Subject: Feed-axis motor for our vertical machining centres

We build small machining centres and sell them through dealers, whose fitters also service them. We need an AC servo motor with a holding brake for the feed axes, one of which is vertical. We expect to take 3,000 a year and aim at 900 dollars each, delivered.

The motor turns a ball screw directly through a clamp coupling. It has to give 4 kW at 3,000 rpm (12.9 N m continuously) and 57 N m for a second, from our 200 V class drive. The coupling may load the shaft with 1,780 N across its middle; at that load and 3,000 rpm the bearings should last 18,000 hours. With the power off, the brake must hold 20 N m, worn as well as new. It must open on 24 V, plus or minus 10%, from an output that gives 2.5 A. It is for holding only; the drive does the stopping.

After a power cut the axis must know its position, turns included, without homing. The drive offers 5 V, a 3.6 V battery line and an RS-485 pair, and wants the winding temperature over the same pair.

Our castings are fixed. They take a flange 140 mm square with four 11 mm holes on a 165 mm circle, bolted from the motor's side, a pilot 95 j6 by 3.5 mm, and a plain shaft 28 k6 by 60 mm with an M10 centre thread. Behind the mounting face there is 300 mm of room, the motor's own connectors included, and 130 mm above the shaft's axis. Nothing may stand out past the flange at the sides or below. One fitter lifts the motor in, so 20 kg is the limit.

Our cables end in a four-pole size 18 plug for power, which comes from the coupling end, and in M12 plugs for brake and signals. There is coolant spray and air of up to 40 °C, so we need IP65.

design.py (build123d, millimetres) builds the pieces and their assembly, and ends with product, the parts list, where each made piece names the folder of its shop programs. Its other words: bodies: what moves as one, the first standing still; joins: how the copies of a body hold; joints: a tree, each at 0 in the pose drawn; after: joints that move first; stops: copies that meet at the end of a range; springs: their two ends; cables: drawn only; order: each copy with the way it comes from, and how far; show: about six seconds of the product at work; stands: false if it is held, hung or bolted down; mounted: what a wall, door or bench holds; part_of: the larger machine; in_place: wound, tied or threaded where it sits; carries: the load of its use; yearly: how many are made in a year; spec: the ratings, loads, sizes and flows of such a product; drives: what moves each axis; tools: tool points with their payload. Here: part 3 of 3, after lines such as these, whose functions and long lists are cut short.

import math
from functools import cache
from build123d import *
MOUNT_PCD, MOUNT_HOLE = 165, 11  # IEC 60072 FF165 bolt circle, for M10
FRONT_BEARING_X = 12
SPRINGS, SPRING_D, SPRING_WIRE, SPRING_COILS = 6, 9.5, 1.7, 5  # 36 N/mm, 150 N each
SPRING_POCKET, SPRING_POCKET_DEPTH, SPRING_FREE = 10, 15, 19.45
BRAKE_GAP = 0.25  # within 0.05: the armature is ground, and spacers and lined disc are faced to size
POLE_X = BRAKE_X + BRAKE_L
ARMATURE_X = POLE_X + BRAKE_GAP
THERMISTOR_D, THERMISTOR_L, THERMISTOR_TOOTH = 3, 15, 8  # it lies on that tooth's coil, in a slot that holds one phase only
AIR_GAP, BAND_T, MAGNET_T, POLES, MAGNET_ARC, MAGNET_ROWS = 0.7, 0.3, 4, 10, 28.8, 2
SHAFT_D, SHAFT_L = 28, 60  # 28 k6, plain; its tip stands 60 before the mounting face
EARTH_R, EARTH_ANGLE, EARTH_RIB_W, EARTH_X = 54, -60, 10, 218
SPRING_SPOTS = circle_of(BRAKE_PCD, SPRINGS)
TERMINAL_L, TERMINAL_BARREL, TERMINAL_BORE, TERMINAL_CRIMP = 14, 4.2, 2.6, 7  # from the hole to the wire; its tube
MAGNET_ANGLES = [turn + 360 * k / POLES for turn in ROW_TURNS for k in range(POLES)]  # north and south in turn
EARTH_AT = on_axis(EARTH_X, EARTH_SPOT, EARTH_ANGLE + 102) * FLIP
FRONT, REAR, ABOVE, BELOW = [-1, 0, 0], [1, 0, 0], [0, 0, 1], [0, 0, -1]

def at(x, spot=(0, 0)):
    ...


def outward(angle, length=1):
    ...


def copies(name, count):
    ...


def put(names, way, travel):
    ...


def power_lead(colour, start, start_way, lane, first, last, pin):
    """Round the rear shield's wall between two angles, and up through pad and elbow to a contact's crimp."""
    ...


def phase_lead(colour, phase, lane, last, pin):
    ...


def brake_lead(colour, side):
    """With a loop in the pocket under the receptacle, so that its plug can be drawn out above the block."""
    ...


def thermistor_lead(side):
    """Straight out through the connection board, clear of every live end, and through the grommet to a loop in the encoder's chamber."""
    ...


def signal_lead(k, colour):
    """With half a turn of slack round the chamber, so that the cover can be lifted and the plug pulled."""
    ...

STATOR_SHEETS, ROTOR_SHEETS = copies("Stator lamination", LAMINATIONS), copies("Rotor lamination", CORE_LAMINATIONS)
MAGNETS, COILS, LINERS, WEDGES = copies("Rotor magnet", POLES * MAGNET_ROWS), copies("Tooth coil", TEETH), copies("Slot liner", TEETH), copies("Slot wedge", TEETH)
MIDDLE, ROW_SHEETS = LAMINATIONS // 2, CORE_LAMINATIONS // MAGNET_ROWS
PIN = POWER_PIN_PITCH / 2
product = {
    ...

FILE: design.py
    # The disc with its lining also floats along the hub's square when the brake opens; it is counted with the rotor
    "bodies": {
        "housing": ["Front housing-1"],
        "rotor": ["Shaft-1", *ROTOR_SHEETS, *MAGNETS, "Magnet band-1", *copies("Balance ring", 2), "Front bearing inner ring-1", "Rear bearing inner ring-1", "Shaft circlip-1", "Core circlip-1",
                  "Brake hub-1", "Hub key-1", "Brake disc-1", "Lining-1", "Magnet holder-1", "Sense magnet-1"],
        "armature": ["Armature-1"],
    },
    # Liners and magnets are bonded to every lamination that they touch, and one is named for all; screws without a lock washer are set with thread locker
    "joins": [
        *[[a, b, "glue"] for sheets in (STATOR_SHEETS, ROTOR_SHEETS) for a, b in zip(sheets, sheets[1:])],  # bonding varnish, baked
        *[[sheet, "Frame-1", "press"] for sheet in STATOR_SHEETS],  # the frame is shrunk on
        ["Dowel-1", "Frame-1", "press"], ["Dowel-2", "Frame-1", "press"], ["Dowel-3", "Front housing-1", "press"],
        *[[name, "Shaft-1", "glue"] for name in (*ROTOR_SHEETS, "Magnet holder-1")],  # retaining compound, 175 C
        ["Bobbin-1", STATOR_SHEETS[0], "glue"], ["Bobbin-2", STATOR_SHEETS[-1], "glue"],  # impregnating varnish
        *[[liner, STATOR_SHEETS[MIDDLE], "glue"] for liner in LINERS],
        *[[wedge, liner, "glue"] for wedge, liner in zip(WEDGES, LINERS)],
        ["Thermistor-1", COILS[THERMISTOR_TOOTH], "glue"],
        *[[coil, bobbin, "glue"] for coil in COILS for bobbin in copies("Bobbin", 2)],
        *[[coil, "Connection board-1", "solder"] for coil in COILS],
        *[[magnet, ROTOR_SHEETS[ROW_SHEETS // 2 + k // POLES * ROW_SHEETS], "glue"] for k, magnet in enumerate(MAGNETS)],
        *[["Magnet band-1", magnet, "glue"] for magnet in MAGNETS],
        *[[name, "Shaft-1", "press"] for name in ("Brake hub-1", *copies("Balance ring", 2), "Front bearing inner ring-1", "Rear bearing inner ring-1")],
        ["Sense magnet-1", "Magnet holder-1", "glue"],
        ["Shaft seal-1", "Front housing-1", "press"],
        ["Lining-1", "Brake disc-1", "overmould"],
        ["Coil washer-1", "Magnet body-1", "glue"], ["Potting-1", "Magnet body-1", "glue"], ["Potting-1", "Brake coil-1", "glue"],
        ["Signal header-1", "Encoder board-1", "solder"], ["Thermistor header-1", "Encoder board-1", "solder"],
        ["Nameplate-1", "Frame-1", "glue"], ["Warning label-1", "Front housing-1", "glue"],
    ],
    "joints": [
        {"name": "brake", "type": "slide", "on": "housing", "moves": "armature", "at": at(ARMATURE_X), "axis": FRONT, "range": [0, BRAKE_GAP]},
        {"name": "shaft", "type": "hinge", "on": "housing", "moves": "rotor", "at": at(FRONT_BEARING_X), "axis": REAR, "after": {"brake": BRAKE_GAP}},
    ],
    "stops": [{"joint": "brake", "at": 0, "between": ["Armature-1", "Lining-1"]}, {"joint": "brake", "at": BRAKE_GAP, "between": ["Armature-1", "Magnet body-1"]}],
    "springs": [{"copy": name, "from": ["housing", at(POLE_X - SPRING_POCKET_DEPTH, spot)], "to": ["armature", at(ARMATURE_X, spot)]} for name, spot in zip(copies("Brake spring", SPRINGS), SPRING_SPOTS)],
    # The brake is part of this drive: its springs close it, and its coil draws the armature off.
    "drives": [{"joint": "shaft", "by": [STATOR_SHEETS[MIDDLE], MAGNETS[0]], "rated": 12.9, "peak": 57, "speed": 18000, "brake": True}],
    "tools": [{"on": "Shaft-1", "at": at(-SHAFT_L / 2), "payload_kg": 180}],  # 1780 N across the shaft
    "carries": [{"on": ["Shaft-1"], "newtons": 1780}],
    # The drive with its fuses and current limit, the brake's suppressor and the stop relays stand in the machine's cabinet; all cables end at the three receptacles.
    # Motor: 3 x 200 V from the drive, 14.3 A rated, 21 A at stall (19 N m), 69 A for a second; U, V, W and earth in 2.5 mm2 PTFE wire, to the connection board and the earth screw.
    # Earth: pin to shell inside the receptacle, lead to a bare seat in the rear shield, and on through the tie bolts and the elbow's serrated washers.
    # Brake: 24 V 1.75 A from the drive's brake output, two leads to the coil. The stop button drops it and the drive's power stage.
    # Encoder: 5 V 0.06 A and a 3.6 V keep-alive from the drive, an RS-485 pair and a shield, to the encoder board.
    # Thermistor: 3.3 V through a divider on the encoder board, two sleeved leads.
    "cables": [
        phase_lead("red", "U", -1, 104, (-PIN, -PIN)), phase_lead("white", "V", 1, 104, (-PIN, PIN)), phase_lead("blue", "W", 0, 96, (PIN, PIN)),
        power_lead("green", list((EARTH_AT * Pos(TERMINAL_L, 0, TERMINAL_BARREL / 2)).position), outward(EARTH_ANGLE + 102), -1, EARTH_ANGLE + 27, 76, (PIN, -PIN)),
        brake_lead("red", -1), brake_lead("black", 1),
        thermistor_lead(-1), thermistor_lead(1),
        *[signal_lead(k, colour) for k, colour in enumerate(("red", "black", "yellow", "blue", "orange", "green"))],
    ],
    "order": [
        # The coils are needle-wound through the slots' mouths; the stator is then varnished
        {"group": "stator", "steps": [
            {"put": STATOR_SHEETS[:1]}, *[put(sheet, REAR, 5) for sheet in STATOR_SHEETS[1:]], put("Bobbin-1", FRONT, 5), put("Bobbin-2", REAR, 5), put(LINERS, FRONT, 120),
            {"put": COILS, "in_place": "wound"}, put(WEDGES, FRONT, 125), put("Thermistor-1", REAR, 35), put("Connection board-1", REAR, 10)]},
        {"group": "framed stator", "steps": [{"put": ["Frame-1"]}, put("Dowel-1", FRONT, 10), put("Dowel-2", REAR, 10), put("@stator", REAR, 125), put("Nameplate-1", ABOVE, 5)]},
        {"group": "disc", "steps": [{"put": ["Brake disc-1"]}, put("Lining-1", REAR, 10)]},
        # A square mandrel centres the disc while the plate is screwed down; the springs then hold it so
        {"group": "brake", "steps": [
            {"put": ["Magnet body-1"]}, put("Coil washer-1", REAR, 20), put("Brake coil-1", REAR, 20), {"put": ["Potting-1"], "in_place": "poured"},
            put(copies("Brake spring", SPRINGS), REAR, 20), put("Armature-1", REAR, 10), put(copies("Spacer", 3), REAR, 15), put("@disc", REAR, 15),
            put("Fixed plate-1", REAR, 10), put(copies("Plate screw", 3), REAR, 35)]},
        # The brake slides onto its hub in the open, by hand, before the front bearing is pressed on behind it
        {"group": "rotor", "steps": [
            {"put": ["Shaft-1"]}, put("Balance ring-1", REAR, 145), *[put(sheet, REAR, 140) for sheet in ROTOR_SHEETS], put("Balance ring-2", REAR, 40), put("Core circlip-1", REAR, 40),
            *[put(magnet, outward(angle), 10) for magnet, angle in zip(MAGNETS, MAGNET_ANGLES)], {"put": ["Magnet band-1"], "in_place": "wound"},
            put("Hub key-1", outward(0), 20), put("Brake hub-1", FRONT, 151), put(["Rear bearing inner ring-1", "Rear bearing outer ring-1"], REAR, 30),
            put("@brake", FRONT, 146), put(["Front bearing inner ring-1", "Front bearing outer ring-1"], FRONT, 96), put("Shaft circlip-1", FRONT, 76),
            put("Magnet holder-1", REAR, 12), put("Sense magnet-1", REAR, 6)]},
        {"group": "earth screw", "steps": [{"put": ["Earth screw-1"]}, put("Earth washer-1", REAR, 12)]},

        *[{"group": f"elbow screw {k}", "steps": [{"put": [f"Short elbow screw-{k}"]}, put(f"Serrated washer-{k}", BELOW, 14)]} for k in (1, 2)],
        {"group": "shield", "steps": [
            {"put": ["Rear shield-1"]}, put("Earth terminal-1", FRONT, 35), put("@earth screw", FRONT, 45),
            put("Wave washer-1", FRONT, 30), put("Frame O-ring-2", FRONT, 8)]},
        {"group": "encoder board", "steps": [{"put": ["Encoder board-1"]}, put(["Signal header-1", "Thermistor header-1"], REAR, 5)]},
        {"group": "cover", "steps": [
            {"put": ["Encoder cover-1"]}, put("Plug gasket-3", REAR, 5), put(["Signal receptacle-1", "Signal insert-1"], REAR, 10), put(copies("Receptacle screw", 8)[4:], REAR, 20)]},
        {"put": ["Front housing-1"]}, put("Dowel-3", REAR, 35), put("Frame O-ring-1", REAR, 25),
        # The bearing slips into its bore, and the brake's screws, driven beside the rotor, clamp it
        put("@rotor", REAR, 140), put(copies("Brake screw", 3), REAR, 60), put("Shaft seal-1", FRONT, 76),
        # With the shield held 45 off, the long leads are passed through pad and grommet hole by hand, and drawn through as it goes on
        put("@framed stator", REAR, 180), put("@shield", REAR, 45), put(copies("Tie bolt", 4), REAR, 241), put("Grommet-1", REAR, 20),
        put("Encoder carrier-1", REAR, 20), put("@encoder board", REAR, 10), put(copies("Encoder screw", 3), REAR, 25),
        put(["Signal lead plug-1", "Thermistor lead plug-1"], REAR, 10), put("Cover O-ring-1", REAR, 15), put("@cover", REAR, 20), put(copies("Cover screw", 4), REAR, 40),
        put("Pad gasket-1", ABOVE, 5), put("Power elbow-1", ABOVE, 10), put(copies("Long elbow screw", 2), ABOVE, 45), put("@elbow screw 1", ABOVE, 45), put("@elbow screw 2", ABOVE, 45),
        # The leads of both receptacles are drawn out on their slack, and click in before the receptacle is seated
        put("Receptacle gasket-1", FRONT, 5), put(["Power receptacle-1", "Power insert-1", "Earth link-1", *copies("Power pin", 4)], FRONT, 15), put(copies("Receptacle screw", 4), FRONT, 30),
        put("Plug gasket-1", ABOVE, 5), put("Plug block-1", ABOVE, 5), put("Plug gasket-2", ABOVE, 5), put(["Brake receptacle-1", "Brake insert-1", "Brake lead plug-1"], ABOVE, 15),
        put(copies("Block screw", 4), ABOVE, 30), put("Warning label-1", ABOVE, 5),
    ],
    "show": [{"move": {"brake": BRAKE_GAP}, "seconds": 0.5}, {"move": {"shaft": 1080}, "seconds": 2}, {"move": {"shaft": 990}, "seconds": 0.5},
             {"move": {"shaft": 900}, "seconds": 0.5}, {"move": {"shaft": 0}, "seconds": 2}, {"move": {"brake": 0}, "seconds": 0.5}],
    "stands": False,
    "mounted": ["Front housing-1"],
    "part_of": "feed axis of a machine tool",
    "spec": {
        "grams": 18000,
        "volts": 200, "watts": 4050, "ip": 65,
        "mates": [["Front housing-1", f"PCD {MOUNT_PCD}"]],
        "loads": [{"joint": "shaft", "newton_metres": 57}, {"on": "Shaft-1", "newtons": 1780, "way": BELOW, "at": at(-SHAFT_L / 2)}],
    },
}
